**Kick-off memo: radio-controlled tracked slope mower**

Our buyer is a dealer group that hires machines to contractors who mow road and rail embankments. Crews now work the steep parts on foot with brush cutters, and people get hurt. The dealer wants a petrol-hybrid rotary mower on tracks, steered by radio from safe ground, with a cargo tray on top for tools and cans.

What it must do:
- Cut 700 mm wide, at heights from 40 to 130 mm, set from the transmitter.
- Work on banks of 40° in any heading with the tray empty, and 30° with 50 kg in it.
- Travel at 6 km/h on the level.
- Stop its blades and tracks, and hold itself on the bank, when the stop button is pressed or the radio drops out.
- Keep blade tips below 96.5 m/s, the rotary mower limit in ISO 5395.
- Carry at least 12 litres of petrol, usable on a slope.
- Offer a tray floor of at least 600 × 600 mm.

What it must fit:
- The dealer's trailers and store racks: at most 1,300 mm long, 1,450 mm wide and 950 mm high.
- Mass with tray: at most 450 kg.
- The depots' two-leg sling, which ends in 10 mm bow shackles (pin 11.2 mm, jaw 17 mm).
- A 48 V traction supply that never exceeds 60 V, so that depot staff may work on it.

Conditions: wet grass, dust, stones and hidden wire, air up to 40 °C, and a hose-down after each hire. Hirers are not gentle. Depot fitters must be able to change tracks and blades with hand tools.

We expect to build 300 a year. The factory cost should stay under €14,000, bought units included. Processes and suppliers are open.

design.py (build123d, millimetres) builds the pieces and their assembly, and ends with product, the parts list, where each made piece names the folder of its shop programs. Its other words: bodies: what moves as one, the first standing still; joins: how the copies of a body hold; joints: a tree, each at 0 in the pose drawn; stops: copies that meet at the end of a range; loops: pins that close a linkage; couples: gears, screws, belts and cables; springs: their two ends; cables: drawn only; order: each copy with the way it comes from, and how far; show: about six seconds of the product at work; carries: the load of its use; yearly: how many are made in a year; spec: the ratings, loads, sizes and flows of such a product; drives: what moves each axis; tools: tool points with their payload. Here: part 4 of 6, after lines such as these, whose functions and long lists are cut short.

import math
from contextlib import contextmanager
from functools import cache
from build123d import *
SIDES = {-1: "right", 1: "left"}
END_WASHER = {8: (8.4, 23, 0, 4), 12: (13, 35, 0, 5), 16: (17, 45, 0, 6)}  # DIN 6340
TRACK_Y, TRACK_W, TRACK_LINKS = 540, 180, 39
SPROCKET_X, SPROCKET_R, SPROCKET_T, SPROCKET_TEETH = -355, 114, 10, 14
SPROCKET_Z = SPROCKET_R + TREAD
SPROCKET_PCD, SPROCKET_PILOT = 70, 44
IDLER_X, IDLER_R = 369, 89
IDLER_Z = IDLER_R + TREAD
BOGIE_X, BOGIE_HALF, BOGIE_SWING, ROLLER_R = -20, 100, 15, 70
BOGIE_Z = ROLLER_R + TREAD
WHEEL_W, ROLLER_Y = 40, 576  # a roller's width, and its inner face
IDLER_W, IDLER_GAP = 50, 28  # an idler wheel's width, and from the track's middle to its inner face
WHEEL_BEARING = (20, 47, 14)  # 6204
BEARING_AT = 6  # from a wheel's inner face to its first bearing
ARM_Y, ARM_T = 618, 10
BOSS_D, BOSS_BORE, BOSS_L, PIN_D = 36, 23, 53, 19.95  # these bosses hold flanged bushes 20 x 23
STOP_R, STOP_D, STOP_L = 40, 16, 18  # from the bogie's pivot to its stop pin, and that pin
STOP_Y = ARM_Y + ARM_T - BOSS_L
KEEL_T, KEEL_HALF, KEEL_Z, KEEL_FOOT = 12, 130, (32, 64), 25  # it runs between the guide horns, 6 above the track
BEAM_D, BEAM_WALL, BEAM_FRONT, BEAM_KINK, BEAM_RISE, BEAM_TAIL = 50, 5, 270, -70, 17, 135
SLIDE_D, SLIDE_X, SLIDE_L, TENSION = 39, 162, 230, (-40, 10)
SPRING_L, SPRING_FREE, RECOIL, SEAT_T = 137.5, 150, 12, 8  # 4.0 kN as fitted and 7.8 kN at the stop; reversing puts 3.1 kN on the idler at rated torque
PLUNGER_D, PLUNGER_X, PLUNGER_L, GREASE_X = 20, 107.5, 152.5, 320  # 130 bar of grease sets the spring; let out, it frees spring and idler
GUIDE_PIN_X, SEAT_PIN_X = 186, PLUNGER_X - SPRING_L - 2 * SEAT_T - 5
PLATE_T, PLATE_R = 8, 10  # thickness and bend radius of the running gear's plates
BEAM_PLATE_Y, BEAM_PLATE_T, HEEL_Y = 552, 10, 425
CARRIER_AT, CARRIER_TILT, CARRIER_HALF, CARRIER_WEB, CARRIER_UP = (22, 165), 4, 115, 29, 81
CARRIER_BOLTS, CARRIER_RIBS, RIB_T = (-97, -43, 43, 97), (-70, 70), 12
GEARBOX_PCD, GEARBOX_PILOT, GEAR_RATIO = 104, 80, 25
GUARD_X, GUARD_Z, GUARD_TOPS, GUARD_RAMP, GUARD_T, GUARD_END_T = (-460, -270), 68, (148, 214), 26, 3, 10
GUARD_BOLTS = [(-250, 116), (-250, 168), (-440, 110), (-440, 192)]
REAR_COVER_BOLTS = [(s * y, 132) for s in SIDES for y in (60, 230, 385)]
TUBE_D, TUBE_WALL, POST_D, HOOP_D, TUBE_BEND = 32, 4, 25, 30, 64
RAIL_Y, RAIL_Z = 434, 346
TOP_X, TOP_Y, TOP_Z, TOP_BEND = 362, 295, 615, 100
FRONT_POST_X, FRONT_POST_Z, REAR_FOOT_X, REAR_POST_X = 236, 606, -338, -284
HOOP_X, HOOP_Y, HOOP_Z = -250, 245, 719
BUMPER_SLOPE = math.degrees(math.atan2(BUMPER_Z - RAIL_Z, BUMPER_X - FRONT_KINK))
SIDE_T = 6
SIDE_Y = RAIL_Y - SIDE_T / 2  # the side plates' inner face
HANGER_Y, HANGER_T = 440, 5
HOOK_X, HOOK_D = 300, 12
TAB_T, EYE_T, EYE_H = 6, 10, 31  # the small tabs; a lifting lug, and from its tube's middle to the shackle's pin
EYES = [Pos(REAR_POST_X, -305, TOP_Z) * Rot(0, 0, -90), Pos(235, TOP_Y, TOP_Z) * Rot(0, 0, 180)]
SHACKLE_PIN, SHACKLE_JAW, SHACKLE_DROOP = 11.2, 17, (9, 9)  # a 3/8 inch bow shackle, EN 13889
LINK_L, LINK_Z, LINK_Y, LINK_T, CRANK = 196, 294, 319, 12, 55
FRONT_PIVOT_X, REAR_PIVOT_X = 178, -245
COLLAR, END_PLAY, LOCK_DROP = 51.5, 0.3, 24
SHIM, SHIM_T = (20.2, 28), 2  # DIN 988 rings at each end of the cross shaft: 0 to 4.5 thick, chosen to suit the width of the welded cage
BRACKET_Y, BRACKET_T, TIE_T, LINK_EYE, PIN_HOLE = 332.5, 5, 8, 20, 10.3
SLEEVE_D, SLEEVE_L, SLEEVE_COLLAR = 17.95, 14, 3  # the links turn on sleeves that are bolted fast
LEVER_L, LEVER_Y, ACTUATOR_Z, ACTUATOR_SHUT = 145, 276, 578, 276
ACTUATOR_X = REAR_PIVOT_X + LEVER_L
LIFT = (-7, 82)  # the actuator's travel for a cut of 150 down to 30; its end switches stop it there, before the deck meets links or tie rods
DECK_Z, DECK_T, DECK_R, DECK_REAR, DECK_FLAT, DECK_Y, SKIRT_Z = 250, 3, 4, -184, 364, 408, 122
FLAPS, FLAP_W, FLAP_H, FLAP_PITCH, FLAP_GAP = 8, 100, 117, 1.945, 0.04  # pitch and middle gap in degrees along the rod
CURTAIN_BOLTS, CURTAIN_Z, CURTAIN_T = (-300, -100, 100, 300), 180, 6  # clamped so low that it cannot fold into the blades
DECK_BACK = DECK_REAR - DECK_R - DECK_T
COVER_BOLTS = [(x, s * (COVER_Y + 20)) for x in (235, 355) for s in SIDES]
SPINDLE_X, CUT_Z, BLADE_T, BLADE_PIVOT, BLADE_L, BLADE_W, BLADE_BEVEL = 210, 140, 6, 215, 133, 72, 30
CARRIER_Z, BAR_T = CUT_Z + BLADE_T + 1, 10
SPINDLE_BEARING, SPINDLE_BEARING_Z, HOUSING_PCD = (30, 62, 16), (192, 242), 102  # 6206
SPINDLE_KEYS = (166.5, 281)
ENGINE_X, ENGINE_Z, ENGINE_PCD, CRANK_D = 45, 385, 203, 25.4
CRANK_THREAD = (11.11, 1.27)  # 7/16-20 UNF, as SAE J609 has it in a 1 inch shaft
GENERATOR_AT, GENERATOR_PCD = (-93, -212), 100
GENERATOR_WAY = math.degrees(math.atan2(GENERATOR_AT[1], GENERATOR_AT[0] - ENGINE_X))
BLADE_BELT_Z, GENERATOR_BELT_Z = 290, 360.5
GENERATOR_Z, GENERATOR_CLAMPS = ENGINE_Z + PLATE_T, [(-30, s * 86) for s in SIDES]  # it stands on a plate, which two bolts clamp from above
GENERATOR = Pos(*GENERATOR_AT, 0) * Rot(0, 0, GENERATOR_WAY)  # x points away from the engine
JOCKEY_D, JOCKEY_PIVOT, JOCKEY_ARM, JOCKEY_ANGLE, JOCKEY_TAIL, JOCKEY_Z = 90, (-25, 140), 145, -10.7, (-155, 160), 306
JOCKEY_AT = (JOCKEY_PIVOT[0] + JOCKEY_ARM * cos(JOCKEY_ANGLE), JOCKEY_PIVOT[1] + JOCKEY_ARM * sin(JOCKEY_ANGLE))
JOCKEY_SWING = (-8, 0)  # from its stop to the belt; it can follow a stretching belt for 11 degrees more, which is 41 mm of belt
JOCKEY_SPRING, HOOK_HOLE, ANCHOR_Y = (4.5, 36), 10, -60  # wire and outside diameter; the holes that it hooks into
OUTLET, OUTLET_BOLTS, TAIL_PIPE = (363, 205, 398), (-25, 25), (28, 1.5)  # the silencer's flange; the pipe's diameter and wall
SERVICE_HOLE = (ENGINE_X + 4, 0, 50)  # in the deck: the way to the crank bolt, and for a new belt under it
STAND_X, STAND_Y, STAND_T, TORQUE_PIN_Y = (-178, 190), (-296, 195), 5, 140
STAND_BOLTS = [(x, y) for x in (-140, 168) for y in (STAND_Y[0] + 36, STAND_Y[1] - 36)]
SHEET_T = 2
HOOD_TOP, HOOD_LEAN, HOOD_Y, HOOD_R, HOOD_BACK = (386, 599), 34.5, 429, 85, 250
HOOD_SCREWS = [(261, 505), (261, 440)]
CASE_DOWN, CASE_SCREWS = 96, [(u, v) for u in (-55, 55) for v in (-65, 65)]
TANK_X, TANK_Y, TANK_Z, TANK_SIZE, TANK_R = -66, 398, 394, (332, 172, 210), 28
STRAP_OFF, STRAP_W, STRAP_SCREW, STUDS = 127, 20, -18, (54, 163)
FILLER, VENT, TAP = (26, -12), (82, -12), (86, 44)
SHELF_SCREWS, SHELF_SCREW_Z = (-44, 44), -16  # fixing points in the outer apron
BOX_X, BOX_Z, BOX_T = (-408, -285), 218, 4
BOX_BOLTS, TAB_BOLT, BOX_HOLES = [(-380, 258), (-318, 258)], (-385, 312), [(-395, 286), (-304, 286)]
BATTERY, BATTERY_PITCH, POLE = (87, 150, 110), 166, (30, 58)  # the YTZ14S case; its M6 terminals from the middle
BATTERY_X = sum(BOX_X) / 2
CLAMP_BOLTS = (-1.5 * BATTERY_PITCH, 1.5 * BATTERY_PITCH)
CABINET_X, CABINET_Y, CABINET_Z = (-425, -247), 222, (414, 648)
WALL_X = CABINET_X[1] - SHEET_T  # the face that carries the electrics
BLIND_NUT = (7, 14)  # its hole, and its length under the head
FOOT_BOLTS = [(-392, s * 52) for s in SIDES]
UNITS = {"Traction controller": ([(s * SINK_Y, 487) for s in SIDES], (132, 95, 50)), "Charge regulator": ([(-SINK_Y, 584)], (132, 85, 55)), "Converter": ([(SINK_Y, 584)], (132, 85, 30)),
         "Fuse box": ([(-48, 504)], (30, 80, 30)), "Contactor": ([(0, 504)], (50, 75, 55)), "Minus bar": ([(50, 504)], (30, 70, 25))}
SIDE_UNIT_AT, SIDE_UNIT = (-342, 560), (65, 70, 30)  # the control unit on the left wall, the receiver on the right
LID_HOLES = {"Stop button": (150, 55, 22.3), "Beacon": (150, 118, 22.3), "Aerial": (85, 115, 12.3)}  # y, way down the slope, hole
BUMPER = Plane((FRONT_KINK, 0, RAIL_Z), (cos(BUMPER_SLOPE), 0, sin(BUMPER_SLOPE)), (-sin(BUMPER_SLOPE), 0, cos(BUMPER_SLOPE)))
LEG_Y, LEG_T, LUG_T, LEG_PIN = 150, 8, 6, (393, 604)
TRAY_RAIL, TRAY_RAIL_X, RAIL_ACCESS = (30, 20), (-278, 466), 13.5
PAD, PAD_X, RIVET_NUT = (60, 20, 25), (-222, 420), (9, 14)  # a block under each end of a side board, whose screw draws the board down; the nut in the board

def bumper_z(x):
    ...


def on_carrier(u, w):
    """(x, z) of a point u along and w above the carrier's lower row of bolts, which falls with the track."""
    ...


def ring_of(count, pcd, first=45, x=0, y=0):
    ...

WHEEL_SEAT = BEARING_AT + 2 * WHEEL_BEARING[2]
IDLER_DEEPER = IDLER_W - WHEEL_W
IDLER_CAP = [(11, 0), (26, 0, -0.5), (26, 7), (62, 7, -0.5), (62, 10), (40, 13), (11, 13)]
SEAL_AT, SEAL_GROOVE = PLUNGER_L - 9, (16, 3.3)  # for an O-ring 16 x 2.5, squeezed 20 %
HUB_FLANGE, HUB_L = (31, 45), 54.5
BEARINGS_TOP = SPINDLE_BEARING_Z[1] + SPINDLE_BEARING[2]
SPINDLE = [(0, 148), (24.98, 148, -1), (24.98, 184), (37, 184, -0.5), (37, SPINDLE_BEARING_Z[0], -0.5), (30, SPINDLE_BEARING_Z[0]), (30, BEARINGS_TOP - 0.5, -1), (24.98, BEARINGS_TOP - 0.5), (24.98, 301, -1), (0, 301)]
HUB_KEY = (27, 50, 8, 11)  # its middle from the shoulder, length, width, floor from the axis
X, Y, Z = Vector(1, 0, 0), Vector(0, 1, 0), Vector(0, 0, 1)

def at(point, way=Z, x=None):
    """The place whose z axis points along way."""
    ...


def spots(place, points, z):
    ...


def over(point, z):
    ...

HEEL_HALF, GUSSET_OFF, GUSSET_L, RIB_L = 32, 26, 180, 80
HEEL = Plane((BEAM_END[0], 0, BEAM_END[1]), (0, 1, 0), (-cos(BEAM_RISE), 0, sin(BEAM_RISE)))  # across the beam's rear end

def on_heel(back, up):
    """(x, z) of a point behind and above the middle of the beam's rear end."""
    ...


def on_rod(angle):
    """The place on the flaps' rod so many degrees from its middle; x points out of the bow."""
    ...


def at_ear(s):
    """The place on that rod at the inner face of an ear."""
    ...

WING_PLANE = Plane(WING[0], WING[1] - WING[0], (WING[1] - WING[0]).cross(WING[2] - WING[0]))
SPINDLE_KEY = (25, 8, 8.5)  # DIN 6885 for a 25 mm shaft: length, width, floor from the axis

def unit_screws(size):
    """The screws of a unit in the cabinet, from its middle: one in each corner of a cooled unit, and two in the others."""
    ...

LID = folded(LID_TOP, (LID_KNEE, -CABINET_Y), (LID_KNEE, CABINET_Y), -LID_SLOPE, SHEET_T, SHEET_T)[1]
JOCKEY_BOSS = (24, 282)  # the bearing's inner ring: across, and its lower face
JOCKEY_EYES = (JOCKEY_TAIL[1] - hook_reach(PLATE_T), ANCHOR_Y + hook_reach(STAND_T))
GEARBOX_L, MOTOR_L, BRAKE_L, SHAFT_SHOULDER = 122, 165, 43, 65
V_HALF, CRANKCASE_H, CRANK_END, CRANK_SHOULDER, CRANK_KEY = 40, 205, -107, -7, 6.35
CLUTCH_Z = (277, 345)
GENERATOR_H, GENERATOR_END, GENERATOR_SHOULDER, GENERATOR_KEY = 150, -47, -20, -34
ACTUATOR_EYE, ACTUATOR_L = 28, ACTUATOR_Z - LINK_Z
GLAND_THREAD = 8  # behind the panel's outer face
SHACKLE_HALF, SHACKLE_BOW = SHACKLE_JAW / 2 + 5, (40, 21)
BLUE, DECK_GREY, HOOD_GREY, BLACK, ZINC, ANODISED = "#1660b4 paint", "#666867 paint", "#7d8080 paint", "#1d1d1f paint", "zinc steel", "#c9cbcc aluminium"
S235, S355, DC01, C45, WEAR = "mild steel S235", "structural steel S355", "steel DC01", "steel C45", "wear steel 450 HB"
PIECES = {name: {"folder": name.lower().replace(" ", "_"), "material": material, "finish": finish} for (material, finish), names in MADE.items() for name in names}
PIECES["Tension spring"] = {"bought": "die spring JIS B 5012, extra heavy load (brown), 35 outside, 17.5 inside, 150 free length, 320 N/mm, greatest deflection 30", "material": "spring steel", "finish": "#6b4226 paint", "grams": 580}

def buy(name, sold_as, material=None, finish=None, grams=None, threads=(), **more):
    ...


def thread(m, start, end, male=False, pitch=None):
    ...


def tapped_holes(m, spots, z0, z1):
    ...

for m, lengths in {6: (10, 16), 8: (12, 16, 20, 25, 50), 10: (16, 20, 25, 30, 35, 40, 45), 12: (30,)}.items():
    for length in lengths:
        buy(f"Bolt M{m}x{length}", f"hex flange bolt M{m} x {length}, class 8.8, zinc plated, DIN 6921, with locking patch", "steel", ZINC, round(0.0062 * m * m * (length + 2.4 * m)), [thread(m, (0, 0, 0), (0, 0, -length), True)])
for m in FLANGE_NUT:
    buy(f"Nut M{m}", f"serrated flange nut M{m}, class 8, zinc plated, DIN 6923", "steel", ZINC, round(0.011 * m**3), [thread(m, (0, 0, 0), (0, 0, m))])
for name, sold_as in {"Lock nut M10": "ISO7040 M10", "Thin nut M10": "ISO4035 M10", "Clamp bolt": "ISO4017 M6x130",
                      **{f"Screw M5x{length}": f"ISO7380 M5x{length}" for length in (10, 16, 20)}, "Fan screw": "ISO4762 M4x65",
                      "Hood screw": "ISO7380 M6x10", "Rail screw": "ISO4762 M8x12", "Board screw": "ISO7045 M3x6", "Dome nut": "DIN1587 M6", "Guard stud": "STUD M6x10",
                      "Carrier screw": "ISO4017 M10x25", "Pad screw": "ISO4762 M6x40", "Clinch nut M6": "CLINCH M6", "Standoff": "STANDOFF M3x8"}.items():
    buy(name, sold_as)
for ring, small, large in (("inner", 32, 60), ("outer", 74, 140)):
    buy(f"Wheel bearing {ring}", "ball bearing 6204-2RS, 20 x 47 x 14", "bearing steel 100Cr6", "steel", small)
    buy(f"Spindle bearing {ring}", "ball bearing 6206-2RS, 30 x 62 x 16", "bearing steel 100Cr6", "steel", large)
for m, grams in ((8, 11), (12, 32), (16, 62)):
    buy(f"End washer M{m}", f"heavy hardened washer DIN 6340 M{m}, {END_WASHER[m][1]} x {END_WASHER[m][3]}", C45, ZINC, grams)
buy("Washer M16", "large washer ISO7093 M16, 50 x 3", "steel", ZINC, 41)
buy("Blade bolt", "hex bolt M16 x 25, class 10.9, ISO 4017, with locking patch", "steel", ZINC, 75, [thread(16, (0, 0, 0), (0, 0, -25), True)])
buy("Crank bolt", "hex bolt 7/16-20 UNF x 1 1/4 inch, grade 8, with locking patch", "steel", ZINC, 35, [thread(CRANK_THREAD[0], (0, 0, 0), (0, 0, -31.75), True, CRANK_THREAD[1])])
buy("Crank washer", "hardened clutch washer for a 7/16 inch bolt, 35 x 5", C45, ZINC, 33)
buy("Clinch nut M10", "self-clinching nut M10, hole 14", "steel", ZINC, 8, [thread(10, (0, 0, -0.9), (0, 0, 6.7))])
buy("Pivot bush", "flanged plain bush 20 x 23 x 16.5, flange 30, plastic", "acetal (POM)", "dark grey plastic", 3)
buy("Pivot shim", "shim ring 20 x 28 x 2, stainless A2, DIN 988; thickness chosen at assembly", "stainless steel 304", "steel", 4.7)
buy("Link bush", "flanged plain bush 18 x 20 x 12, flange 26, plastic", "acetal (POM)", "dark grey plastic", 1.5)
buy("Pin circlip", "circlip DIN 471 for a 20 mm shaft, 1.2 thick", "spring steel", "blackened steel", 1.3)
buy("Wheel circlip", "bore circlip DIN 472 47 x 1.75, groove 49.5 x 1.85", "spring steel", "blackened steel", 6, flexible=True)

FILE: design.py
buy("Spindle circlip", "bore circlip DIN 472 62 x 2, groove 65 x 2.15", "spring steel", "blackened steel", 11, flexible=True)
buy("Spring pin", "slotted spring pin ISO 8752 10 x 50", "spring steel", "blackened steel", 19)
buy("Plunger seal", "O-ring 16 x 2.5, NBR 90", "rubber NBR", "black rubber", 0.4)
buy("Grease valve", "track adjuster grease valve M10 x 1 taper, with angled nipple and bleed", "steel", ZINC, 22, [thread(10, (0, 0, 0), (0, 0, -8), True, 1)])
for name, size, grams in (("Hub key", "8 x 7 x 50", 21), ("Spindle key", "8 x 7 x 25", 10), ("Generator key", "6 x 6 x 20", 5)):
    buy(name, f"parallel key DIN6885 A {size}", C45, "steel", grams)
buy("Crank key", "square key 1/4 inch, 6.35 x 6.35 x 80", C45, "steel", 25)
buy("Rivet", "blind rivet 4.8 x 8, dome, aluminium", "aluminium", "aluminium", 1, set=True)
for m, suffix, cables, grams in ((20, "", "5 to 13", 13), (25, " M25", "13 to 18", 20)):
    gland = f"nylon cable gland M{m} x 1.5 with seals for {cables} mm and a locknut, IP68"
    buy(f"Cable gland{suffix}", gland, "PA6", "black plastic", grams, [thread(m, (0, 0, 0), (0, 0, -GLAND_THREAD), True, 1.5)])
    buy(f"Gland nut{suffix}", gland, "PA6", "black plastic", 2, [thread(m, (0, 0, -SHEET_T), (0, 0, -GLAND_THREAD), False, 1.5)])
buy("Blind nut M5", "blind rivet nut M5, closed end, with a 3.5 mm spacer head, hole 7", "steel", ZINC, 4, [thread(5, (0, 0, -4), (0, 0, 2 - BLIND_NUT[1]))], set=True)
buy("Lid gasket", "self-adhesive closed-cell EPDM foam sealing strip 10 x 5, 1.4 m, butt-joined", "foam", "black rubber", 12)
buy("Fan", "fan 24 V 18 W, 120 x 120 x 25, 270 m3/h, 280 Pa, IP68, with finger guard", "PBT-GF30", "black plastic", 280)
buy("Thermal pad", "self-adhesive soft thermal gap pad 95 x 70 x 1, 6 W/mK", "silicone", "#8a8d90 rubber", 21)
buy("Brake resistor", "aluminium-housed brake resistor 1 ohm, 600 W continuous, 3.3 kW for 40 s, IP65, with thermal switch", "aluminium", "aluminium", 2600)
buy("Deck plug", "blind rubber grommet, hole 50, panel 3", "rubber CR", "black rubber", 18)
buy("Pole boot", "push-on insulating cap for an M6 flange bolt", "rubber EPDM", "black rubber", 3)
buy("Battery link", "insulated flexible copper link 35 mm2, eyes 6.5 at 50 centres", "copper", "black rubber", 26)
buy("Cable lug", "tubular crimp lug 25 mm2, M6, with heat-shrink sleeve", "copper", "black rubber", 12)
buy("Pole fuse", "insulated terminal fuse holder, eye 6.5, with a cube fuse 58 V 200 A", "PA6-GF30", "#c0281e plastic", 45)
buy("Track", "rubber track 180 x 55 x 39 with steel cords and links", "rubber NR", "#232324 rubber", 25000)

GEAR_MOTOR = "brushless servo motor 48 V 2.5 kW, 8 N m, 4500 rpm at most, with planetary gearbox 25:1, spring holding brake 24 V 19 W 22 N m and magnetic encoder, IP65"
buy("Gearbox housing", GEAR_MOTOR, "ductile iron", BLACK, 5200, tapped_holes(10, ring_of(4, GEARBOX_PCD), 0, -24))
buy("Gearbox output", GEAR_MOTOR, "alloy steel 42CrMo4", "steel", 4300, [thread(12, (0, 0, SHAFT_SHOULDER + HUB_L - 1), (0, 0, SHAFT_SHOULDER + HUB_L - 31))])
for name, material, finish, grams in (("Gearbox sun", "case-hardening steel 16MnCr5", "steel", 400), ("Motor stator", "electrical steel M270-35A", BLACK, 6200), ("Motor rotor", "steel C45", "steel", 3000),
                                      ("Brake body", "mild steel S235", ZINC, 1700), ("Brake disc", "aluminium", "dark grey plastic", 150), ("Encoder", "PBT-GF30", "black plastic", 50), ("Tail cover", "aluminium", BLACK, 450)):
    buy(name, GEAR_MOTOR, material, finish, grams)

ENGINE = "petrol engine, V-twin 570 cc, 13.4 kW, vertical 1 inch shaft, fuel pump, automatic choke, 12 V starter, charge coil and 20 A loom fuse"
buy("Engine block", ENGINE, "aluminium A380", "#8b8d8c aluminium", 19500, tapped_holes(10, ring_of(4, ENGINE_PCD), 0, 26))
buy("Silencer", ENGINE, "steel DC01", "blackened steel", 2600, tapped_holes(6, [(OUTLET[0] - ENGINE_X, OUTLET[1] + y) for y in OUTLET_BOLTS], OUTLET[2] - ENGINE_Z, OUTLET[2] - ENGINE_Z + PLATE_T))
buy("Crankshaft", ENGINE, "alloy steel 42CrMo4", "steel", 10500, [thread(CRANK_THREAD[0], (0, 0, CRANK_END), (0, 0, CRANK_END + 32), pitch=CRANK_THREAD[1])])
for name, material, finish, grams in (("Engine shroud", "PP", "#1b1c20 plastic", 1500), ("Air box", "PP", "#2a2a2c plastic", 600), ("Heat guard", "steel DC01", "blackened steel", 350), ("Starter", "steel", BLACK, 2200), ("Fuel filter", "PA6", "#dcdcd4 plastic", 60)):
    buy(name, ENGINE, material, finish, grams)
for name, grams in (("Clutch rotor", 2900), ("Clutch field", 1500)):
    buy(name, "electromagnetic blade clutch with brake, 12 V 50 W, 1 inch bore, B pulley 118", "steel", ZINC, grams)
ALTERNATOR = "permanent-magnet generator 56 V 4 kW at 5000 rpm, three-phase"
buy("Generator stator", ALTERNATOR, "aluminium A380", "aluminium", 6300, tapped_holes(8, ring_of(4, GENERATOR_PCD), 0, 20))
buy("Generator rotor", ALTERNATOR, "steel", "steel", 3600, [thread(8, (0, 0, GENERATOR_END), (0, 0, GENERATOR_END + 22))])
buy("Spindle pulley", "V-belt pulley B 150, bore 25, with keyway", "cast iron", "blackened steel", 2100)
for name, size, grams in (("Crank pulley", "125, bore 25.4", 1250), ("Generator pulley", "80, bore 19", 650)):
    buy(name, f"poly-V pulley ISO 9982, 8 grooves PK, {size}, with keyway", "cast iron", "blackened steel", grams)
for name, grams in (("Jockey pulley", 330), ("Jockey bearing", 70)):
    buy(name, "V-belt idler pulley B 90 with a sealed ball bearing, bore 10", "steel", ZINC, grams)
buy("Jockey spring", "extension spring with full eyes, wire 4.5, 36 outside, 22 coils, 158 free inside the eyes, 6 N/mm, 70 N initial tension", "spring steel", ZINC, 300)
buy("Blade belt", "cogged aramid V-belt BX31, 17 wide, pitch length 830", "rubber CR", "black rubber", 150)
buy("Generator belt", "ribbed poly-V belt 8PK830, ISO 9982, 8 ribs, 28.5 wide, effective length 830", "rubber CR", "black rubber", 130)
ACTUATOR = "linear actuator 24 V 100 W, 4 kN, stroke 90, 276 between its eyes when shut, self-locking lead screw, end switches and potentiometer"
buy("Actuator body", ACTUATOR, "aluminium", "#3a3b3d paint", 2700)
buy("Actuator rod", ACTUATOR, "stainless steel 304", "chrome", 600)

for hand in SIDES.values():
    tank = f"fuel tank 8 litres, {hand} hand, with cap, roll-over vent valve, shut-off tap and weighted flexible pick-up"
    buy(f"Tank {hand}", tank, "HDPE", "#e4e4e0 plastic", 950)
    buy(f"Tank cap {hand}", tank, "PA6", "#262626 plastic", 60)
    buy(f"Tank vent {hand}", tank, "PA6", "#262626 plastic", 15)
    buy(f"Fuel tap {hand}", tank, "PA6", "#e2662a plastic", 30)
    buy(f"Fuel pickup {hand}", tank, "rubber FKM", "black rubber", 65)
buy("Document case", "weatherproof document case A5", "PP", "#202022 plastic", 420, tapped_holes(5, CASE_SCREWS, 0, 12))
buy("Battery", "sealed high-rate AGM battery 12 V 11.2 Ah, size YTZ14S, 230 A cold cranking, M6 terminals, 150 x 87 x 110", "ABS", "#28282a plastic", 3900,
    tapped_holes(6, [(POLE[0], s * POLE[1]) for s in SIDES], BATTERY[2], BATTERY[2] - 10))
for name, sold_as, finish, grams in (("Traction controller", "brushless motor controller 48 V, 65 A, 120 A peak, CAN, encoder input, brake output", "aluminium", 950), ("Charge regulator", "three-phase rectifier and charge regulator 55.2 V 80 A, with charge current limit and a 60 A brake chopper output", "aluminium", 950),
                                     ("Converter", "DC-DC converter 48 V to 24 V 15 A", "aluminium", 450), ("Fuse box", "fuse box 58 V with fuses of 150 A, 80 A and 15 A", "black plastic", 90),
                                     ("Contactor", "main contactor 48 V 200 A, coil 24 V 7 W, with precharge resistor", "black plastic", 480), ("Minus bar", "covered busbar 250 A", "black plastic", 120),
                                     ("Control unit", "vehicle control unit 24 V, three CAN buses, tilt sensor, 10 A bridge output with its own supply pin, start output", "black plastic", 350), ("Receiver", "radio receiver 2.4 GHz 24 V, CAN, two stop contacts and a start changeover", "#d8b020 plastic", 300)):
    buy(name, sold_as, "aluminium" if finish == "aluminium" else "PA6-GF30", finish, grams, tapped_holes(5, unit_screws(UNITS[name][1] if name in UNITS else SIDE_UNIT), 0, 12))
PANEL_PARTS = {  # thread, head (across, high, rounding), length behind the panel's face
    "Stop button": (22, (30, 11, 1), 50), "Beacon": (22, (50, 55, 14), 20), "Aerial": (12, (48, 15, 8), 14), "Isolator": (22, (46, 30, 6), 78)}
for name, sold_as, finish, grams in (("Stop button", "sealed mushroom stop button 22 mm, 24 V, two NC contacts, IP67", "yellow plastic", 50), ("Beacon", "LED beacon 24 V 3 W, multicolour, M22", "#e8a020 plastic", 80),
                                     ("Aerial", "puck aerial 2.4 GHz and GNSS, M12", "black plastic", 25), ("Isolator", "battery isolator switch 48 V 200 A, M22", "#c0281e plastic", 160)):
    d, _, below = PANEL_PARTS[name]
    buy(name, sold_as, "PA6", finish, grams, [thread(d, (0, 0, 0), (0, 0, -12), True, 1)])
for d in (12, 22):
    buy(f"Panel nut M{d}", f"panel nut M{d} x 1", "PA6", "black plastic", 3, [thread(d, (0, 0, -SHEET_T), (0, 0, -SHEET_T - 5), False, 1)])
buy("Stop head", PIECES["Stop button"]["bought"], "PA6", "#c0281e plastic", 15)
for name, grams in (("Hinge leaf", 60), ("Hinge strap", 75)):
    buy(name, "drop-side strap hinge 66 wide", "steel", BLACK, grams)
for name, grams in (("Latch base", 20), ("Latch lever", 40)):
    buy(name, "drop-side corner latch with a sprung detent", "steel", ZINC, grams)
buy("Latch keeper", "keeper for a drop-side corner latch, 8 x 8 x 3, on a blind rivet 4.8", "steel", ZINC, 2, set=True)
buy("Rivet nut", "blind rivet nut M6 with a thin head, hole 9", "steel", ZINC, 4, [thread(6, (0, 0, 5), (0, 0, RIVET_NUT[1]))], set=True)
buy("Board plug", "ribbed end plug for a drop-side profile 87 x 25", "PP", "#57595a plastic", 12)
for name, grams, male in (("Shackle bow", 110, False), ("Shackle pin", 40, True)):
    buy(name, "bow shackle 10 mm, 1 t, screw pin 11.2, jaw 17", "steel", ZINC, grams, [thread(SHACKLE_PIN, (0, SHACKLE_JAW / 2, 0), (0, SHACKLE_HALF + 5, 0), male, 1.8)])


# ---------------------------------------------------------------- putting it together

PLACES, BODIES, JOINS, ORDER = {}, {"frame": []}, [], []
JOINTS, STOPS, LOOPS, COUPLES, SPRINGS, DRIVES = [], [], [], [], [], []
steps = ORDER  # the steps of what is being built


def xyz(point):
    return [round(v, 3) + 0 for v in Vector(point)]


def copy(name, place, body="frame"):
    PLACES.setdefault(name, []).append(place)
    BODIES.setdefault(body, []).append(f"{name}-{len(PLACES[name])}")
    return BODIES[body][-1]


def put(copies, way=Z, travel=60, **words):
    """A step of the order. way: where the copies come from, or a list of moves from their place outward."""
    route = {"path": [xyz(move) for move in way]} if isinstance(way, list) else {"from": xyz(way), "travel": travel}
    steps.append({"put": copies, **(words or route)})


def fit(name, places, way=Z, travel=60, body="frame", weld=(), press=(), snap=(), **words):
    """Places copies of a piece, puts them in, and joins them to the copies named."""
    copies = [copy(name, place, body) for place in (places if isinstance(places, list) else [places])]
    put(copies, way, travel, **words)
    JOINS.extend([new, old, kind] for new in copies for kind, olds in (("weld", weld), ("press", press), ("snap", snap)) for old in olds)
    return copies if isinstance(places, list) else copies[0]


def screw(name, spots, way, body="frame", nut=None, grip=0, travel=45, nut_way=None):
    """Screws whose heads bear at spots, with way pointing out of the work, and their nuts."""
    screws = fit(name, [at(spot, way) for spot in spots], way, travel, body)
    if nut:
        fit(nut, [at(Vector(spot) - way * grip, -way) for spot in spots], nut_way or -way, 22, body)
    return screws


@contextmanager
def group(name, way=None, travel=60):
    """What is built aside, and then put in as one."""
    global steps
    outer, steps = steps, []
    yield
    outer.append({"group": name, "steps": steps})
    steps = outer
    put(["@" + name], Z if way is None else way, travel)


def joint(name, on, point, axis, kind="hinge", **words):
    """A joint that carries the body of the same name."""
    JOINTS.append({"name": name, "type": kind, "on": on, "moves": name, "at": xyz(point), "axis": xyz(axis), **words})


def aside(s, x, y, z, t):
    """The place of a plate t thick on side s, with its inner face at y."""
    return Pos(x, y + t if s > 0 else -y, z)


def facing(s):
    """Turns a right-hand fitting round for the left side."""
    return Rot(0, 0, 90 + 90 * s)


def bearing(kind, place, way, inner, outer, seat):
    """Presses a ball bearing into its seat; inner and outer are the bodies of its rings."""
    rings = [copy(f"{kind} bearing {ring}", place, body) for ring, body in (("inner", inner), ("outer", outer))]
    put(rings, way, 50)
    JOINS.append([rings[1], seat, "press"])


def shaft_end(place, body, m=12):
    """The washer and bolt that hold a hub on its shaft."""
    way = Plane(place).z_dir
    fit(f"End washer M{m}", place, way, 12, body)
    screw({8: "Bolt M8x20", 12: "Bolt M12x30"}[m], [place.position + way * END_WASHER[m][3]], way, body, travel=34)

def cage():
    """MAG fillet welds, in a jig."""
    bumper = fit("Bumper", Pos())
    rail = fit("Rear rail", Pos(), -X, weld=[bumper])
    fronts = [fit(f"Front post {hand}", Pos(), weld=[bumper]) for hand in SIDES.values()]
    rears = [fit(f"Rear post {hand}", Pos(), weld=[rail]) for hand in SIDES.values()]
    top = fit("Top rail", Pos(), X, 700, weld=fronts + rears)
    hoop = fit("Hoop", Pos(), weld=[top])
    for (s, hand), front, rear in zip(SIDES.items(), fronts, rears):
        fit("Post cap", at((REAR_POST_X, s * (CABINET_Y + PLATE_T), TOP_Z), -s * Y), -s * Y, weld=[rear])
        plate = fit(f"Side plate {hand}", Pos(), -Z, weld=[bumper, rail])
        fit("Pivot doubler", aside(s, FRONT_PIVOT_X, SIDE_Y - PLATE_T, LINK_Z, PLATE_T), -s * Y, weld=[plate])
        fit("Link hanger", Pos(REAR_PIVOT_X, s * HANGER_Y, LINK_Z) * facing(s), -Z, weld=[rail])
        fit("Box tab", aside(s, 0, HEEL_Y, 0, SIDE_T), -Z, weld=[rail])
        fit("Tie hook", Pos(HOOK_X, s * RAIL_Y, bumper_z(HOOK_X)) * Rot(0, -BUMPER_SLOPE, 0) * Pos(0, 0, -(TUBE_D + HOOK_D) / 2), -Z, weld=[bumper])
        fit("Hood tab", [aside(s, x, HOOD_Y - SHEET_T - TAB_T, z, TAB_T) for x, z in HOOD_SCREWS], X, weld=[front])
        fit("Cabinet tab", Pos(FOOT_BOLTS[0][0], s * abs(FOOT_BOLTS[0][1]), CABINET_Z[0] - TAB_T), weld=[rail])
        for y in (LEG_Y - LEG_T / 2 - 0.5 - LUG_T, LEG_Y + LEG_T / 2 + 0.5):
            fit("Tray lug", aside(s, TOP_X, y, TOP_Z, LUG_T), X, weld=[top])
        fit("Hoop tab", aside(s, HOOP_X, LEG_Y + TRAY_RAIL[0] / 2, HOOP_Z, PLATE_T), weld=[hoop])
        for x, tube in ((TANK_X - STRAP_OFF, rail), (TANK_X + STRAP_OFF, bumper)):
            fit("Tank arm", Pos(x, s * TANK_Y, TANK_Z) * facing(s), weld=[tube])
    fit("Hoop plate", Pos(HOOP_X, 0, HOOP_Z + HOOP_D / 2), weld=[hoop])
    fit("Resistor shelf", Location(BUMPER), -BUMPER.x_dir, weld=[bumper])
    for eye, tube in zip(EYES, (rears[0], top)):
        fit("Lifting lug", eye * Pos(0, EYE_T / 2, 0), weld=[tube])
    fit("Actuator lug", aside(1, ACTUATOR_X, LEVER_Y - LUG_T / 2, ACTUATOR_Z, LUG_T), -Y, weld=[top])


def wheel(name, place, body, axle_body, deeper=0):
    """A wheel with its two bearings and their circlip; returns the wheel."""
    inward, first = -Plane(place).z_dir, BEARING_AT + deeper
    hub = fit(name, place, body=body)
    for k in (1, 0):
        bearing("Wheel", place * Pos(0, 0, first + k * WHEEL_BEARING[2]), inward, axle_body, body, hub)
    fit("Wheel circlip", place * Pos(0, 0, first - 1.75), inward, 20, body, snap=[hub])
    return hub


def track_unit(s, hand):
    """Beam, tensioner, idlers and drive; returns the place of the sprocket's hub, the idler wheels by their bodies, and the bogie's stop pin."""
    out, middle = s * Y, s * TRACK_Y
    recoil, slide, sprocket, rotor = (f"{hand} {part}" for part in ("recoil", "tensioner", "sprocket", "rotor"))
    with group(f"{hand} beam"):  # MAG fillet welds
        beam = fit("Track beam", Pos(0, middle, 0))
        fit("Beam plate", aside(s, 0, BEAM_PLATE_Y, 0, BEAM_PLATE_T), weld=[beam])
        fit("Beam lug", Pos(GUIDE_PIN_X, middle, IDLER_Z - BEAM_D / 2), -Z, weld=[beam])
        heel = fit(f"Beam heel {hand}", Pos(), HEEL.z_dir, weld=[beam])
        for name, up in (("Heel gusset", GUSSET_OFF), ("Heel rib", -GUSSET_OFF)):
            x, z = on_heel(PLATE_T, up)
            fit(name, Location(Plane((x, s * (HEEL_Y + PLATE_T), z), HEEL.z_dir, HEEL.z_dir.cross(out))), HEEL.z_dir + out, weld=[heel])
        lug_y = TRACK_Y + BEAM_D / 2
        with group(f"{hand} bogie lug", out):
            lug = fit("Bogie lug", aside(s, BOGIE_X, lug_y, BOGIE_Z, PLATE_T))
            fit("Bogie pin", at((BOGIE_X, s * (lug_y + 2), BOGIE_Z), out), out, weld=[lug])
            stop_pin = fit("Stop pin", at((BOGIE_X, s * (lug_y + 2), BOGIE_Z + STOP_R), out), out, weld=[lug])
        JOINS.append([lug, beam, "weld"])

    # The tensioner: grease between plunger and slide pushes the idler out and sets the die spring behind them. It is put together dry, with the spring free
    along = lambda x, way=X: at((x, middle, IDLER_Z), way, Y)
    cross_pin = lambda x: fit("Spring pin", at((x, middle - BEAM_D / 2, IDLER_Z), Y, Z), -out, press=[beam])
    seat = PLUNGER_X - SEAT_T - SPRING_L
    cross_pin(SEAT_PIN_X)
    fit("Spring seat", along(seat - SEAT_T), X, 330)
    spring = fit("Tension spring", along(seat), X, 320)
    fit("Spring seat", along(PLUNGER_X, -X), X, 220, recoil)
    with group(f"{hand} plunger", X, 190):
        plunger = fit("Tension plunger", along(PLUNGER_X), body=recoil)
        fit("Plunger seal", along(PLUNGER_X + SEAL_AT + SEAL_GROOVE[1] / 2), X, 15, recoil)
    with group(f"{hand} slide", X, 170):
        bar = fit("Tension slide", along(SLIDE_X), body=slide)
        fit("Idler axle", at((IDLER_X, middle, IDLER_Z), Y), out, 100, slide, weld=[bar])
        fit("Grease valve", Pos(GREASE_X, middle, IDLER_Z + SLIDE_D / 2), Z, 15, slide)
    guide = cross_pin(GUIDE_PIN_X)
    joint(recoil, "frame", (PLUNGER_X, middle, IDLER_Z), X, "slide", range=[-RECOIL, TENSION[1]])
    joint(slide, recoil, (IDLER_X, middle, IDLER_Z), X, "slide", range=list(TENSION), holds_by="load")  # the grease holds it
    STOPS.extend({"joint": name, "at": end, "between": [piece, guide]} for name, end, piece in ((recoil, -RECOIL, plunger), (recoil, TENSION[1], bar), *[(slide, end, bar) for end in TENSION]))
    SPRINGS.append({"copy": spring, "from": ["frame", xyz((seat, middle, IDLER_Z))], "to": [recoil, xyz((seat + SPRING_L, middle, IDLER_Z))]})
    followers = {}
    for way, which in ((-out, "inner"), (out, "outer")):
        body, place = f"{hand} {which} idler", at(Vector(IDLER_X, middle, IDLER_Z) + way * IDLER_GAP, way)
        with group(body, way):
            followers[body] = wheel("Idler wheel", place, body, slide, IDLER_DEEPER)
        cap = place * Pos(0, 0, IDLER_DEEPER + WHEEL_SEAT)
        fit("Idler cap", cap, way, 20, slide)
        screw("Bolt M10x30", spots(cap, [(0, 0)], IDLER_CAP[-1][1]), way, slide)
        joint(body, slide, place.position, Y)

    motor = at((SPROCKET_X, s * HEEL_Y, SPROCKET_Z), out)
    moving = {"Gearbox output": sprocket, "Gearbox sun": rotor, "Motor rotor": rotor, "Brake disc": rotor}
    unit = {name: copy(name, motor, moving.get(name, "frame")) for name, entry in PIECES.items() if entry.get("bought") == GEAR_MOTOR}
    put(list(unit.values()), -out, 140)
    screw("Bolt M10x25", spots(motor, ring_of(4, GEARBOX_PCD), PLATE_T), out)
    hub = motor * Pos(0, 0, SHAFT_SHOULDER)
    fit("Hub key", hub * Pos(HUB_KEY[3], 0, HUB_KEY[0]), X, 15, sprocket)
    fit("Sprocket hub", hub, out, 70, sprocket)
    shaft_end(hub * Pos(0, 0, HUB_L), sprocket)
    for body in (sprocket, rotor):
        joint(body, "frame", motor.position, Y)
    DRIVES.append({"joint": sprocket, "by": [unit["Motor stator"], unit["Motor rotor"]], "rated": 190, "peak": 350, "speed": 1060, "brake": True})
    COUPLES.append({"follows": rotor, "drive": sprocket, "ratio": GEAR_RATIO, "between": [unit["Gearbox sun"], unit["Gearbox output"]], "unit": True})
    return hub, followers, stop_pin


def bogie_unit(s, hand, stop_pin):
    """Returns the rollers by their bodies."""
    out, bogie, followers = s * Y, f"{hand} bogie", {}
    pivot = at((BOGIE_X, s * (ARM_Y + ARM_T), BOGIE_Z), -out)
    with group(bogie, out, 80):
        with group(f"{hand} bogie arm"):
            boss = fit("Pivot boss", pivot, body=bogie)
            fit("Bogie arm", aside(s, BOGIE_X, ARM_Y, BOGIE_Z, ARM_T), out, body=bogie, weld=[boss])
            stop = fit("Bogie stop", aside(s, BOGIE_X, STOP_Y, BOGIE_Z, ARM_T), -out, body=bogie, weld=[boss])
            foot = fit("Keel foot", Pos(BOGIE_X, s * STOP_Y, KEEL_Z[1] - ARM_T) * facing(s), -out, body=bogie, weld=[stop])
            fit("Guide keel", Pos(BOGIE_X, s * TRACK_Y + KEEL_T / 2, KEEL_Z[0]) * Rot(90, 0, 0), -out, body=bogie, weld=[foot])
        for end in (pivot * Rot(180, 0, 0), pivot * Pos(0, 0, BOSS_L)):
            fit("Pivot bush", end, Plane(end).z_dir, 25, bogie, press=[boss])
        for k, which in ((-1, "rear"), (1, "front")):
            body, x = f"{hand} {which} roller", BOGIE_X + k * BOGIE_HALF
            with group(body, [out * -14, X * k * 150]):
                followers[body] = wheel("Roller", at((x, s * ROLLER_Y, BOGIE_Z), out), body, bogie)
                axle = fit("Roller axle", at((x, s * (ARM_Y + ARM_T - 1), BOGIE_Z), -out), out, 60, bogie)
                fit("Pin circlip", at((x, s * (ROLLER_Y + BEARING_AT), BOGIE_Z), -out), -out, 15, bogie, snap=[axle])
                fit("Washer M16", at((x, s * ARM_Y, BOGIE_Z), -out), out, 15, bogie)
            screw("Bolt M10x20", [(x, s * (ARM_Y + ARM_T), BOGIE_Z)], out, bogie)
            joint(body, bogie, (x, s * ROLLER_Y, BOGIE_Z), Y)
    fit("Pin circlip", pivot * Pos(0, 0, -3), out, 15, snap=[f"Bogie pin-{1 + (s > 0)}"])
    joint(bogie, "frame", pivot.position, Y, range=[-BOGIE_SWING, BOGIE_SWING], holds_by="load")  # it follows the ground under the track
    STOPS.extend({"joint": bogie, "at": k * BOGIE_SWING, "between": [stop, stop_pin]} for k in SIDES)
    return followers


def running_gear():
    units = {}
    with group("battery box", -Z, 130):
        box = fit("Battery box", Pos())
        fit("Battery frame", Pos(BATTERY_X, 0, BOX_Z + BOX_T), Z, 120, weld=[box])  # MAG stitch welds at both ends
        fit("Clinch nut M6", [at((BATTERY_X, y, BOX_Z), -Z) for y in CLAMP_BOLTS], -Z, 15, press=[box])  # self-clinching
    for s, hand in SIDES.items():
        out = s * Y
        screw("Bolt M10x25", [(TAB_BOLT[0], s * (HEEL_Y - BOX_T), TAB_BOLT[1])], -out, nut="Nut M10", grip=BOX_T + SIDE_T)
        row = lambda y, up: [(x, s * y, z) for x, z in (on_carrier(u, up) for u in CARRIER_BOLTS)]
        place = Pos(CARRIER_AT[0], s * BEAM_PLATE_Y, CARRIER_AT[1]) * Rot(0, CARRIER_TILT, 0) * facing(s)
        with group(f"{hand} carrier", -Z, 100):  # MAG fillet welds
            carrier = fit("Track carrier", place)
            fit("Track slider", place * Pos(0, BEAM_PLATE_Y - TRACK_Y, CARRIER_WEB), weld=[carrier])
            fit("Carrier rib", [place * Pos(u, 0, 0) for u in CARRIER_RIBS], -Z - out, weld=[carrier])
        screw("Carrier screw", row(SIDE_Y + SIDE_T, CARRIER_UP), out, nut="Nut M10", grip=PLATE_T + SIDE_T)  # their low heads leave 6.6 to the track's edge, which has 4 of play
        with group(f"{hand} track unit", out, 600):
            units[s] = track_unit(s, hand)
        screw("Bolt M10x30", row(BEAM_PLATE_Y + BEAM_PLATE_T, 0), out, nut="Nut M10", grip=BEAM_PLATE_T + PLATE_T, nut_way=[out * -50])
        screw("Bolt M10x16", [(x, s * (HEEL_Y - BOX_T), z) for x, z in BOX_BOLTS], -out)
    with group("motor guard", -Z, 200):  # MAG fillet welds
        guard = fit("Motor guard", Pos())
        for s in SIDES:
            fit("Guard end", aside(s, 0, HEEL_Y - GUARD_END_T, 0, GUARD_END_T), s * Y, weld=[guard])
        fit("Clinch nut M6", [at((GUARD_X[0] + GUARD_T, y, z), X) for y, z in REAR_COVER_BOLTS], X, 15, press=[guard])  # self-clinching
    for s, hand in SIDES.items():
        out, sprocket, (hub, wheels, stop_pin) = s * Y, f"{hand} sprocket", units[s]
        screw("Bolt M10x20", [(x, s * (HEEL_Y + PLATE_T), z) for x, z in GUARD_BOLTS], out, travel=220)
        driver = fit("Sprocket", hub * Pos(0, 0, HUB_FLANGE[1] + SPROCKET_T / 2), out, 100, sprocket)
        screw("Bolt M10x25", spots(hub, ring_of(4, SPROCKET_PCD), HUB_FLANGE[1] + SPROCKET_T), out, sprocket)
        for body, follower in (wheels | bogie_unit(s, hand, stop_pin)).items():
            COUPLES.append({"follows": body, "drive": sprocket, "between": [follower, driver], "belt": f"Track-{1 + (s > 0)}"})


def link(s, x, body, **joins):
    return fit("Lift link", aside(s, x, LINK_Y, LINK_Z, LINK_T), -s * Y if x == FRONT_PIVOT_X else s * Y, body=body, **joins)


def link_bushes(s, x, body, plate):
    fit("Link bush", [at((x + u, s * (LINK_Y + LINK_T), LINK_Z + w), s * Y) for u, w in ((LINK_L, 0), (0, CRANK))], s * Y, 15, body, press=[plate])


def link_pin(s, x, z, body, t):
    """A sleeve through a link's bush, bolted against the plate outside it with the full 49 N m."""
    collar = Vector(x, s * (BRACKET_Y - SLEEVE_L - SLEEVE_COLLAR), z)
    with group(f"{body} pin {s} {x}", -s * Y, 62):
        fit("Link sleeve", at(collar, s * Y), body=body)
        screw("Bolt M10x40" if t == TIE_T else "Bolt M10x35", [collar], -s * Y, body)
    fit("Nut M10", at((x, s * (BRACKET_Y + t), z), s * Y), [s * Y * 24, Z * (LINK_Z + 51 - z)], body=body)


def lift():
    rear = "rear links"
    pin_place = lambda s, x, y: at((x, s * y, LINK_Z), -s * Y)
    boss_at = Pos(0, 0, COLLAR + 1.5)
    shimmed = Pos(0, 0, SHIM_T) * boss_at
    with group("cross shaft", -Z, 130):
        with group("cross shaft weldment"):  # MAG fillet welds; the bosses are butt-welded
            tube = fit("Cross tube", Pos(REAR_PIVOT_X, 0, LINK_Z), body=rear)
            fit("Lift lever", aside(1, REAR_PIVOT_X, LEVER_Y - LUG_T / 2, LINK_Z, LUG_T), Y, 80, rear, weld=[tube])
            plates = {s: link(s, REAR_PIVOT_X, rear, weld=[tube]) for s in SIDES}
            bosses = {s: fit("Pivot boss", pin_place(s, REAR_PIVOT_X, HANGER_Y) * shimmed, s * Y, body=rear, weld=[tube]) for s in SIDES}
        for s in SIDES:
            place = pin_place(s, REAR_PIVOT_X, HANGER_Y)
            link_bushes(s, REAR_PIVOT_X, rear, plates[s])
            fit("Pivot bush", place * shimmed * Rot(180, 0, 0), s * Y, 25, rear, press=[bosses[s]])
            with group(f"{SIDES[s]} rear pin", s * Y, 80):  # the hangers are gauged first, and the shims leave 0.3 of play a side
                fit("Pivot pin", place)
                fit("Pivot shim", place * Pos(0, 0, COLLAR - END_PLAY), -s * Y, 70)
    joint(rear, "frame", (REAR_PIVOT_X, 0, LINK_Z), Y)
    for s, hand in SIDES.items():
        front, rod, place = f"{hand} front link", f"{hand} tie rod", pin_place(s, FRONT_PIVOT_X, SIDE_Y - PLATE_T)
        screw("Bolt M10x25", [(REAR_PIVOT_X, s * (HANGER_Y + HANGER_T), LINK_Z)], s * Y)
        with group(front, -s * Y):
            with group(f"{front} weldment"):
                boss = fit("Pivot boss", place * boss_at, body=front)
                plate = link(s, FRONT_PIVOT_X, front, weld=[boss])
            link_bushes(s, FRONT_PIVOT_X, front, plate)
            for end in (place * boss_at * Rot(180, 0, 0), place * boss_at * Pos(0, 0, BOSS_L)):
                fit("Pivot bush", end, Plane(end).z_dir, 25, front, press=[boss])
            pin = fit("Pivot pin", place, s * Y, 80)
            fit("Pin circlip", place * Pos(0, 0, COLLAR + BOSS_L + 3.3), -s * Y, 15, snap=[pin])
        screw("Bolt M10x30", [(FRONT_PIVOT_X, s * (SIDE_Y + SIDE_T), LINK_Z)], s * Y)
        screw("Bolt M8x16", [(FRONT_PIVOT_X, s * (SIDE_Y + SIDE_T), LINK_Z - LOCK_DROP)], s * Y)
        fit("Tie rod", aside(s, REAR_PIVOT_X, BRACKET_Y, LINK_Z + CRANK, TIE_T), [s * Y * 20, Z * -6], body=rod)
        for x in (REAR_PIVOT_X, FRONT_PIVOT_X):
            link_pin(s, x, LINK_Z + CRANK, rod, TIE_T)
        joint(front, "frame", place.position, Y)
        joint(rod, rear, (REAR_PIVOT_X, s * BRACKET_Y, LINK_Z + CRANK), Y)
        LOOPS.append({"between": [rod, front], "at": [FRONT_PIVOT_X, s * BRACKET_Y, LINK_Z + CRANK], "axis": [0, 1, 0]})
        LOOPS.append({"between": ["deck", front], "at": [FRONT_PIVOT_X + LINK_L, s * BRACKET_Y, LINK_Z], "axis": [0, 1, 0]})
    joint("deck", rear, (REAR_PIVOT_X + LINK_L, 0, LINK_Z), Y)

    place = at((ACTUATOR_X, LEVER_Y, ACTUATOR_Z), -Z, -X)
    unit = [copy("Actuator body", place, "actuator"), copy("Actuator rod", place, "deck lift")]
    put(unit, X, 130)
    for z, body in ((ACTUATOR_Z, "actuator"), (LINK_Z, "deck lift")):  # pivot bolts: their lock nuts are only run up to the forks
        screw("Bolt M10x40", [(ACTUATOR_X, LEVER_Y - ACTUATOR_EYE / 2, z)], -Y, body, "Lock nut M10", ACTUATOR_EYE, nut_way=[Y * 14, Z * -40])
    joint("actuator", "frame", place.position, Y)
    joint("deck lift", "actuator", place.position, -Z, "slide", range=list(LIFT))
    LOOPS.append({"between": ["deck lift", rear], "at": [ACTUATOR_X, LEVER_Y, LINK_Z], "axis": [0, 1, 0]})
    DRIVES.append({"joint": "deck lift", "by": unit, "rated": 4000, "peak": 4000, "speed": 10, "brake": True})

def spindle():
    axis = Pos(SPINDLE_X, 0, 0)
    with group("spindle", -Z, 140):
        housing = fit("Spindle housing", axis, body="deck")
        bearing("Spindle", axis * Pos(0, 0, SPINDLE_BEARING_Z[0]), Z, "spindle", "deck", housing)
        fit("Bearing spacer", axis, Z, 70, "spindle")
        bearing("Spindle", axis * Pos(0, 0, SPINDLE_BEARING_Z[1]), Z, "spindle", "deck", housing)
        fit("Spindle circlip", axis * Pos(0, 0, BEARINGS_TOP), Z, 20, "deck", snap=[housing])
        fit("Spindle", axis, -Z, 130, "spindle")
        fit("Spindle key", [axis * Pos(SPINDLE_KEY[2], 0, z) for z in SPINDLE_KEYS], X, 12, "spindle")
        pulley = copy("Spindle pulley", axis, "spindle")
    screw("Bolt M10x25", spots(axis, ring_of(4, HOUSING_PCD), DECK_Z), Z, "deck")
    put([pulley], Z, 60)
    shaft_end(axis * Pos(0, 0, SPINDLE[-1][1] + 1), "spindle")
    with group("rotor", -Z, 90):
        with group("blade carrier"):  # MAG fillet welds
            bar = fit("Blade carrier", axis * Pos(0, 0, CARRIER_Z), body="spindle")
            fit("Blade hub", axis, body="spindle", weld=[bar])
            fit("Wrap ring", axis * Pos(0, 0, CARRIER_Z + BAR_T), body="spindle", weld=[bar])
        for k in (1, 2):
            place = axis * Rot(0, 0, 180 * k) * Pos(BLADE_PIVOT, 0, CUT_Z)
            fit("Blade", place, -Z, 20, f"blade {k}")
            fit("Blade bush", place, -Z, 20, "spindle")
            fit("End washer M16", place * Pos(0, 0, CARRIER_Z + BAR_T - CUT_Z), Z, 12, "spindle")
            screw("Blade bolt", [over(place.position, CARRIER_Z + BAR_T + END_WASHER[16][3])], Z, "spindle")
            joint(f"blade {k}", "spindle", place.position, Z)
    shaft_end(at((SPINDLE_X, 0, CARRIER_Z), -Z), "spindle")
    joint("spindle", "deck", (SPINDLE_X, 0, DECK_Z), -Z)
    return pulley


def power_unit():
    """Engine, clutch, generator and jockey on their stand; returns the pulleys of clutch and jockey."""
    axis, shaft, under = Pos(ENGINE_X, 0, 0), Pos(*GENERATOR_AT, 0), ENGINE_Z - STAND_T
    stand = fit("Engine stand", Pos(), body="deck")
    fit("Clinch nut M10", [at(spot, -Z) for spot in spots(GENERATOR, GENERATOR_CLAMPS, under)], -Z, 15, "deck", press=[stand])  # self-clinching
    unit = {name: copy(name, axis * Pos(0, 0, ENGINE_Z), "crankshaft" if name == "Crankshaft" else "deck") for name, entry in PIECES.items() if entry.get("bought") == ENGINE}
    put(list(unit.values()), Z, 130)
    screw("Bolt M10x25", spots(axis, ring_of(4, ENGINE_PCD), under), -Z, "deck")
    with group("tail pipe", -Z, 30):  # TIG fillet weld
        flange = fit("Pipe flange", Pos(OUTLET), body="deck")
        fit("Tail pipe", Pos(OUTLET), -Z, 20, "deck", weld=[flange])
    screw("Bolt M6x16", [Vector(OUTLET) + Vector(0, y, -SIDE_T) for y in OUTLET_BOLTS], -Z, "deck", travel=18)
    with group("generator", Z, 55):
        put([copy(f"Generator {part}", shaft * Pos(0, 0, GENERATOR_Z), body) for part, body in (("stator", "deck"), ("rotor", "generator"))])
        fit("Generator plate", Pos(0, 0, ENGINE_Z) * GENERATOR, -Z, body="deck")
        screw("Bolt M8x20", spots(shaft, ring_of(4, GENERATOR_PCD), ENGINE_Z), -Z, "deck")
    screw("Bolt M10x20", spots(GENERATOR, GENERATOR_CLAMPS, GENERATOR_Z), Z, "deck")
    fit("Generator key", shaft * Pos(6, 0, GENERATOR_Z + GENERATOR_KEY), X, 10, "generator")
    small = fit("Generator pulley", shaft, -Z, 40, "generator")
    shaft_end(at((*GENERATOR_AT, GENERATOR_Z + GENERATOR_END - 1), -Z), "generator", 8)
    fit("Crank key", axis * Pos(9.2, 0, ENGINE_Z - 57), X, 12, "crankshaft")
    large = fit("Crank pulley", axis, -Z, 130, "crankshaft")
    belt = fit("Generator belt", axis * Pos(0, 0, GENERATOR_BELT_Z) * Rot(0, 0, GENERATOR_WAY), body="deck", in_place="wound")  # endless, and laid over its pulleys
    screw("Bolt M8x50", [(ENGINE_X, TORQUE_PIN_Y, ENGINE_Z)], Z, "deck", "Nut M8", STAND_T, 55, [Z * -50])  # keeps the clutch's field from turning
    clutch = [copy("Clutch rotor", axis, "crankshaft"), copy("Clutch field", axis, "deck")]
    put(clutch, [Z * -75, X * 300])
    end = at((ENGINE_X, 0, CLUTCH_Z[0]), -Z)
    fit("Crank washer", end, -Z, 12, "crankshaft")
    screw("Crank bolt", spots(end, [(0, 0)], END_WASHER[12][3]), -Z, "crankshaft", travel=36)
    joint("crankshaft", "deck", (ENGINE_X, 0, ENGINE_Z), -Z)  # clockwise from above
    joint("generator", "deck", (*GENERATOR_AT, ENGINE_Z), -Z)
    DRIVES.append({"joint": "crankshaft", "by": [unit["Engine block"], unit["Crankshaft"]], "rated": 38.4, "peak": 38.4, "speed": 19800})
    COUPLES.append({"follows": "generator", "drive": "crankshaft", "between": [small, large], "belt": belt})
    return clutch[0], jockey(stand)


def jockey(stand):
    """The blade belt's tensioner, on a pivot like those of the lift links; returns its pulley."""
    body, place, level = "jockey arm", at((*JOCKEY_PIVOT, ENGINE_Z - STAND_T), -Z), JOCKEY_Z + PLATE_T / 2
    boss_at = place * Pos(0, 0, COLLAR + 1.5)
    with group(body, [Z * -5, Y * 8, X * -380]):
        with group("jockey weldment"):  # MAG fillet welds
            boss = fit("Pivot boss", boss_at, body=body)
            arm = fit("Jockey arm", Pos(0, 0, JOCKEY_Z), body=body, weld=[boss])
        for end in (boss_at * Rot(180, 0, 0), boss_at * Pos(0, 0, BOSS_L)):
            fit("Pivot bush", end, Plane(end).z_dir, 25, body, press=[boss])
        pulley = [copy("Jockey pulley", Pos(*JOCKEY_AT, 0), "jockey"), copy("Jockey bearing", Pos(*JOCKEY_AT, 0), body)]
        put(pulley, -Z, 30)
        screw("Bolt M10x45", [(*JOCKEY_AT, JOCKEY_Z + PLATE_T)], Z, body, "Nut M10", JOCKEY_Z + PLATE_T - JOCKEY_BOSS[1], 50)
        pin = fit("Pivot pin", place, Z, 80, "deck")
        fit("Pin circlip", place * Pos(0, 0, COLLAR + BOSS_L + 3.3), -Z, 15, "deck", snap=[pin])
    screw("Bolt M10x25", [(*JOCKEY_PIVOT, ENGINE_Z)], Z, "deck")
    spring = fit("Jockey spring", at((JOCKEY_TAIL[0], JOCKEY_EYES[1], level), Y), body="deck", in_place="opened")  # its eyes are hooked in
    SPRINGS.append({"copy": spring, "from": ["deck", [JOCKEY_TAIL[0], ANCHOR_Y + HOOK_HOLE / 2, level]], "to": [body, [JOCKEY_TAIL[0], JOCKEY_TAIL[1] - HOOK_HOLE / 2, level]]})
    joint(body, "deck", place.position, Z, range=list(JOCKEY_SWING))
    joint("jockey", body, (*JOCKEY_AT, BLADE_BELT_Z), -Z)
    STOPS.append({"joint": body, "at": JOCKEY_SWING[0], "between": [arm, stand]})
    return pulley[0]


def deck():
    with group("deck weldment"):  # MAG fillet welds
        shell = fit("Deck shell", Pos(), body="deck")
        flip = lambda v: Vector(v.X, -v.Y, v.Z)
        wings = {-1: WING_PLANE, 1: Plane(flip(WING_PLANE.origin + WING_PLANE.z_dir * DECK_T), flip(WING_PLANE.x_dir), -flip(WING_PLANE.z_dir))}
        fit("Deck doubler", Pos(0, 0, DECK_Z - DECK_T - PLATE_T), -Z, body="deck", weld=[shell])
        fit("Rod lug", on_rod(0) * Pos(0, DECK_T / 2, 0), -Z, body="deck", weld=[shell])
        for s, hand in SIDES.items():
            fit("Baffle", Pos(SPINDLE_X, 0, DECK_Z - DECK_T) * facing(-s), -Z, 140, "deck", weld=[shell])
            ear = fit("Deck ear", at_ear(s) * aside(s, 0, 0, 0, DECK_T), X + s * Y, body="deck", weld=[shell])
            fit("Deck wing", Location(wings[s]), body="deck", weld=[ear])  # also seam-welded to the shoulder, edge to edge
            for x in (REAR_PIVOT_X, FRONT_PIVOT_X):
                fit(f"Deck bracket {hand}", Pos(x + LINK_L, s * BRACKET_Y, LINK_Z), body="deck", weld=[shell])
    with group("flaps", X):
        rod = fit("Flap rod", Pos(), body="deck")
        for k in range(FLAPS):
            steps_out = k - (FLAPS - 1) / 2
            place, body = on_rod(steps_out * FLAP_PITCH + math.copysign(FLAP_GAP, steps_out)) * Pos(-0.2, 0, 0), f"flap {k + 1}"
            fit("Flap", place, body=body, along=rod)
            joint(body, "deck", place.position, Plane(place).y_dir, slack=True)
        for s in SIDES:  # each ear is clamped between two nuts
            end = at_ear(s) * at((0, 0, 0), -s * Y)
            fit("Thin nut M10", end, -Plane(end).z_dir, 30, "deck")
    for s in SIDES:
        end = at_ear(s) * at((0, s * DECK_T, 0), s * Y)
        fit("Lock nut M10", end, Plane(end).z_dir, 25, "deck")
    fit("Rear curtain", Pos(DECK_BACK - CURTAIN_T, 0, CURTAIN_Z), -X, body="deck")
    fit("Curtain strip", Pos(DECK_BACK - CURTAIN_T - DECK_T, 0, CURTAIN_Z), -X, body="deck")
    screw("Bolt M8x25", [(DECK_BACK - CURTAIN_T - DECK_T, y, CURTAIN_Z) for y in CURTAIN_BOLTS], -X, "deck", "Nut M8", CURTAIN_T + 2 * DECK_T)
    pulley = spindle()
    with group("power unit", Z, 100):
        clutch, jockey_pulley = power_unit()
    for name, bolts, t in (("Bolt M10x25", STAND_BOLTS[:2], DECK_T), ("Bolt M10x30", STAND_BOLTS[2:], DECK_T + PLATE_T)):
        screw(name, [(x, y, DECK_Z - t) for x, y in bolts], -Z, "deck", "Nut M10", t + STAND_T)
    belt = fit("Blade belt", Pos(0, 0, BLADE_BELT_Z), body="deck", in_place="wound")  # endless, and laid over its pulleys
    for body, driven in (("spindle", pulley), ("jockey", jockey_pulley)):
        COUPLES.append({"follows": body, "drive": "crankshaft", "between": [driven, clutch], "belt": belt})  # only while the clutch is engaged
    fit("Deck plug", Pos(*SERVICE_HOLE[:2], DECK_Z), -Z, 15, "deck")
    fit("Belt cover", Pos(), [Z * 20, X * 220], body="deck")
    screw("Bolt M8x16", [(x, y, DECK_Z - DECK_T) for x, y in COVER_BOLTS], -Z, "deck", "Nut M8", SHEET_T + DECK_T, nut_way=[Z * 22, X * 300])


def tanks():
    for s, hand in SIDES.items():
        out, place, half = s * Y, Pos(TANK_X, s * TANK_Y, TANK_Z), TANK_SIZE[1] / 2
        on_top = lambda spot: place * Pos(spot[0], -s * spot[1], TANK_SIZE[2])
        with group(f"{hand} shelf", [Z * 40, out * 200]):
            shelf = fit("Tank shelf", place * facing(s))
            row = [place.position + Vector(u, s * half, SHELF_SCREW_Z) for u in SHELF_SCREWS]
            fit("Clinch nut M6", [at(spot - out * SHEET_T, -out) for spot in row], -out, 12, press=[shelf])  # self-clinching
            screw("Hood screw", row, out, travel=14)
        put([copy(f"Tank {hand}", place), copy(f"Tank cap {hand}", on_top(FILLER)), copy(f"Tank vent {hand}", on_top(VENT)), *[copy(f"Fuel {part} {hand}", on_top(TAP)) for part in ("tap", "pickup")]], out, 220)
        studs = []
        for k in SIDES:
            with group(f"{hand} strap {k}", [X * k * 62, Z * 10, out * 220]):
                strap = fit("Tank strap", place * Pos(k * STRAP_OFF, 0, 0) * facing(s))
                row = [place.position + Vector(k * STRAP_OFF, s * half, z) for z in STUDS]
                fit("Guard stud", [at(spot, out) for spot in row], -out, 15, press=[strap])  # self-clinching
            studs += row
        for way in (out, -out):
            screw("Bolt M6x16", [place.position + Vector(k * STRAP_OFF, 0, STRAP_SCREW) + way * (half + SHEET_T) for k in SIDES], way, travel=20)
        fit(f"Tank guard {hand}", place, out, 170)
        fit("Dome nut", [at(spot + out * 2 * SHEET_T, out) for spot in studs], out, 15)


def on_lid(name):
    y, down, _ = LID_HOLES[name]
    return Location(LID) * Pos(CABINET_Y + y, down, SHEET_T)


def on_wall(y, z, off=0):
    return at((WALL_X - off, y, z), -X, -Y)


def pole(k, s, up=0):
    """A point above a terminal of the battery k places from the middle: plus for s = 1, minus for -1."""
    return Vector(BATTERY_X + POLE[0], k * BATTERY_PITCH + s * POLE[1], BOX_Z + BOX_T + BATTERY[2] + up)
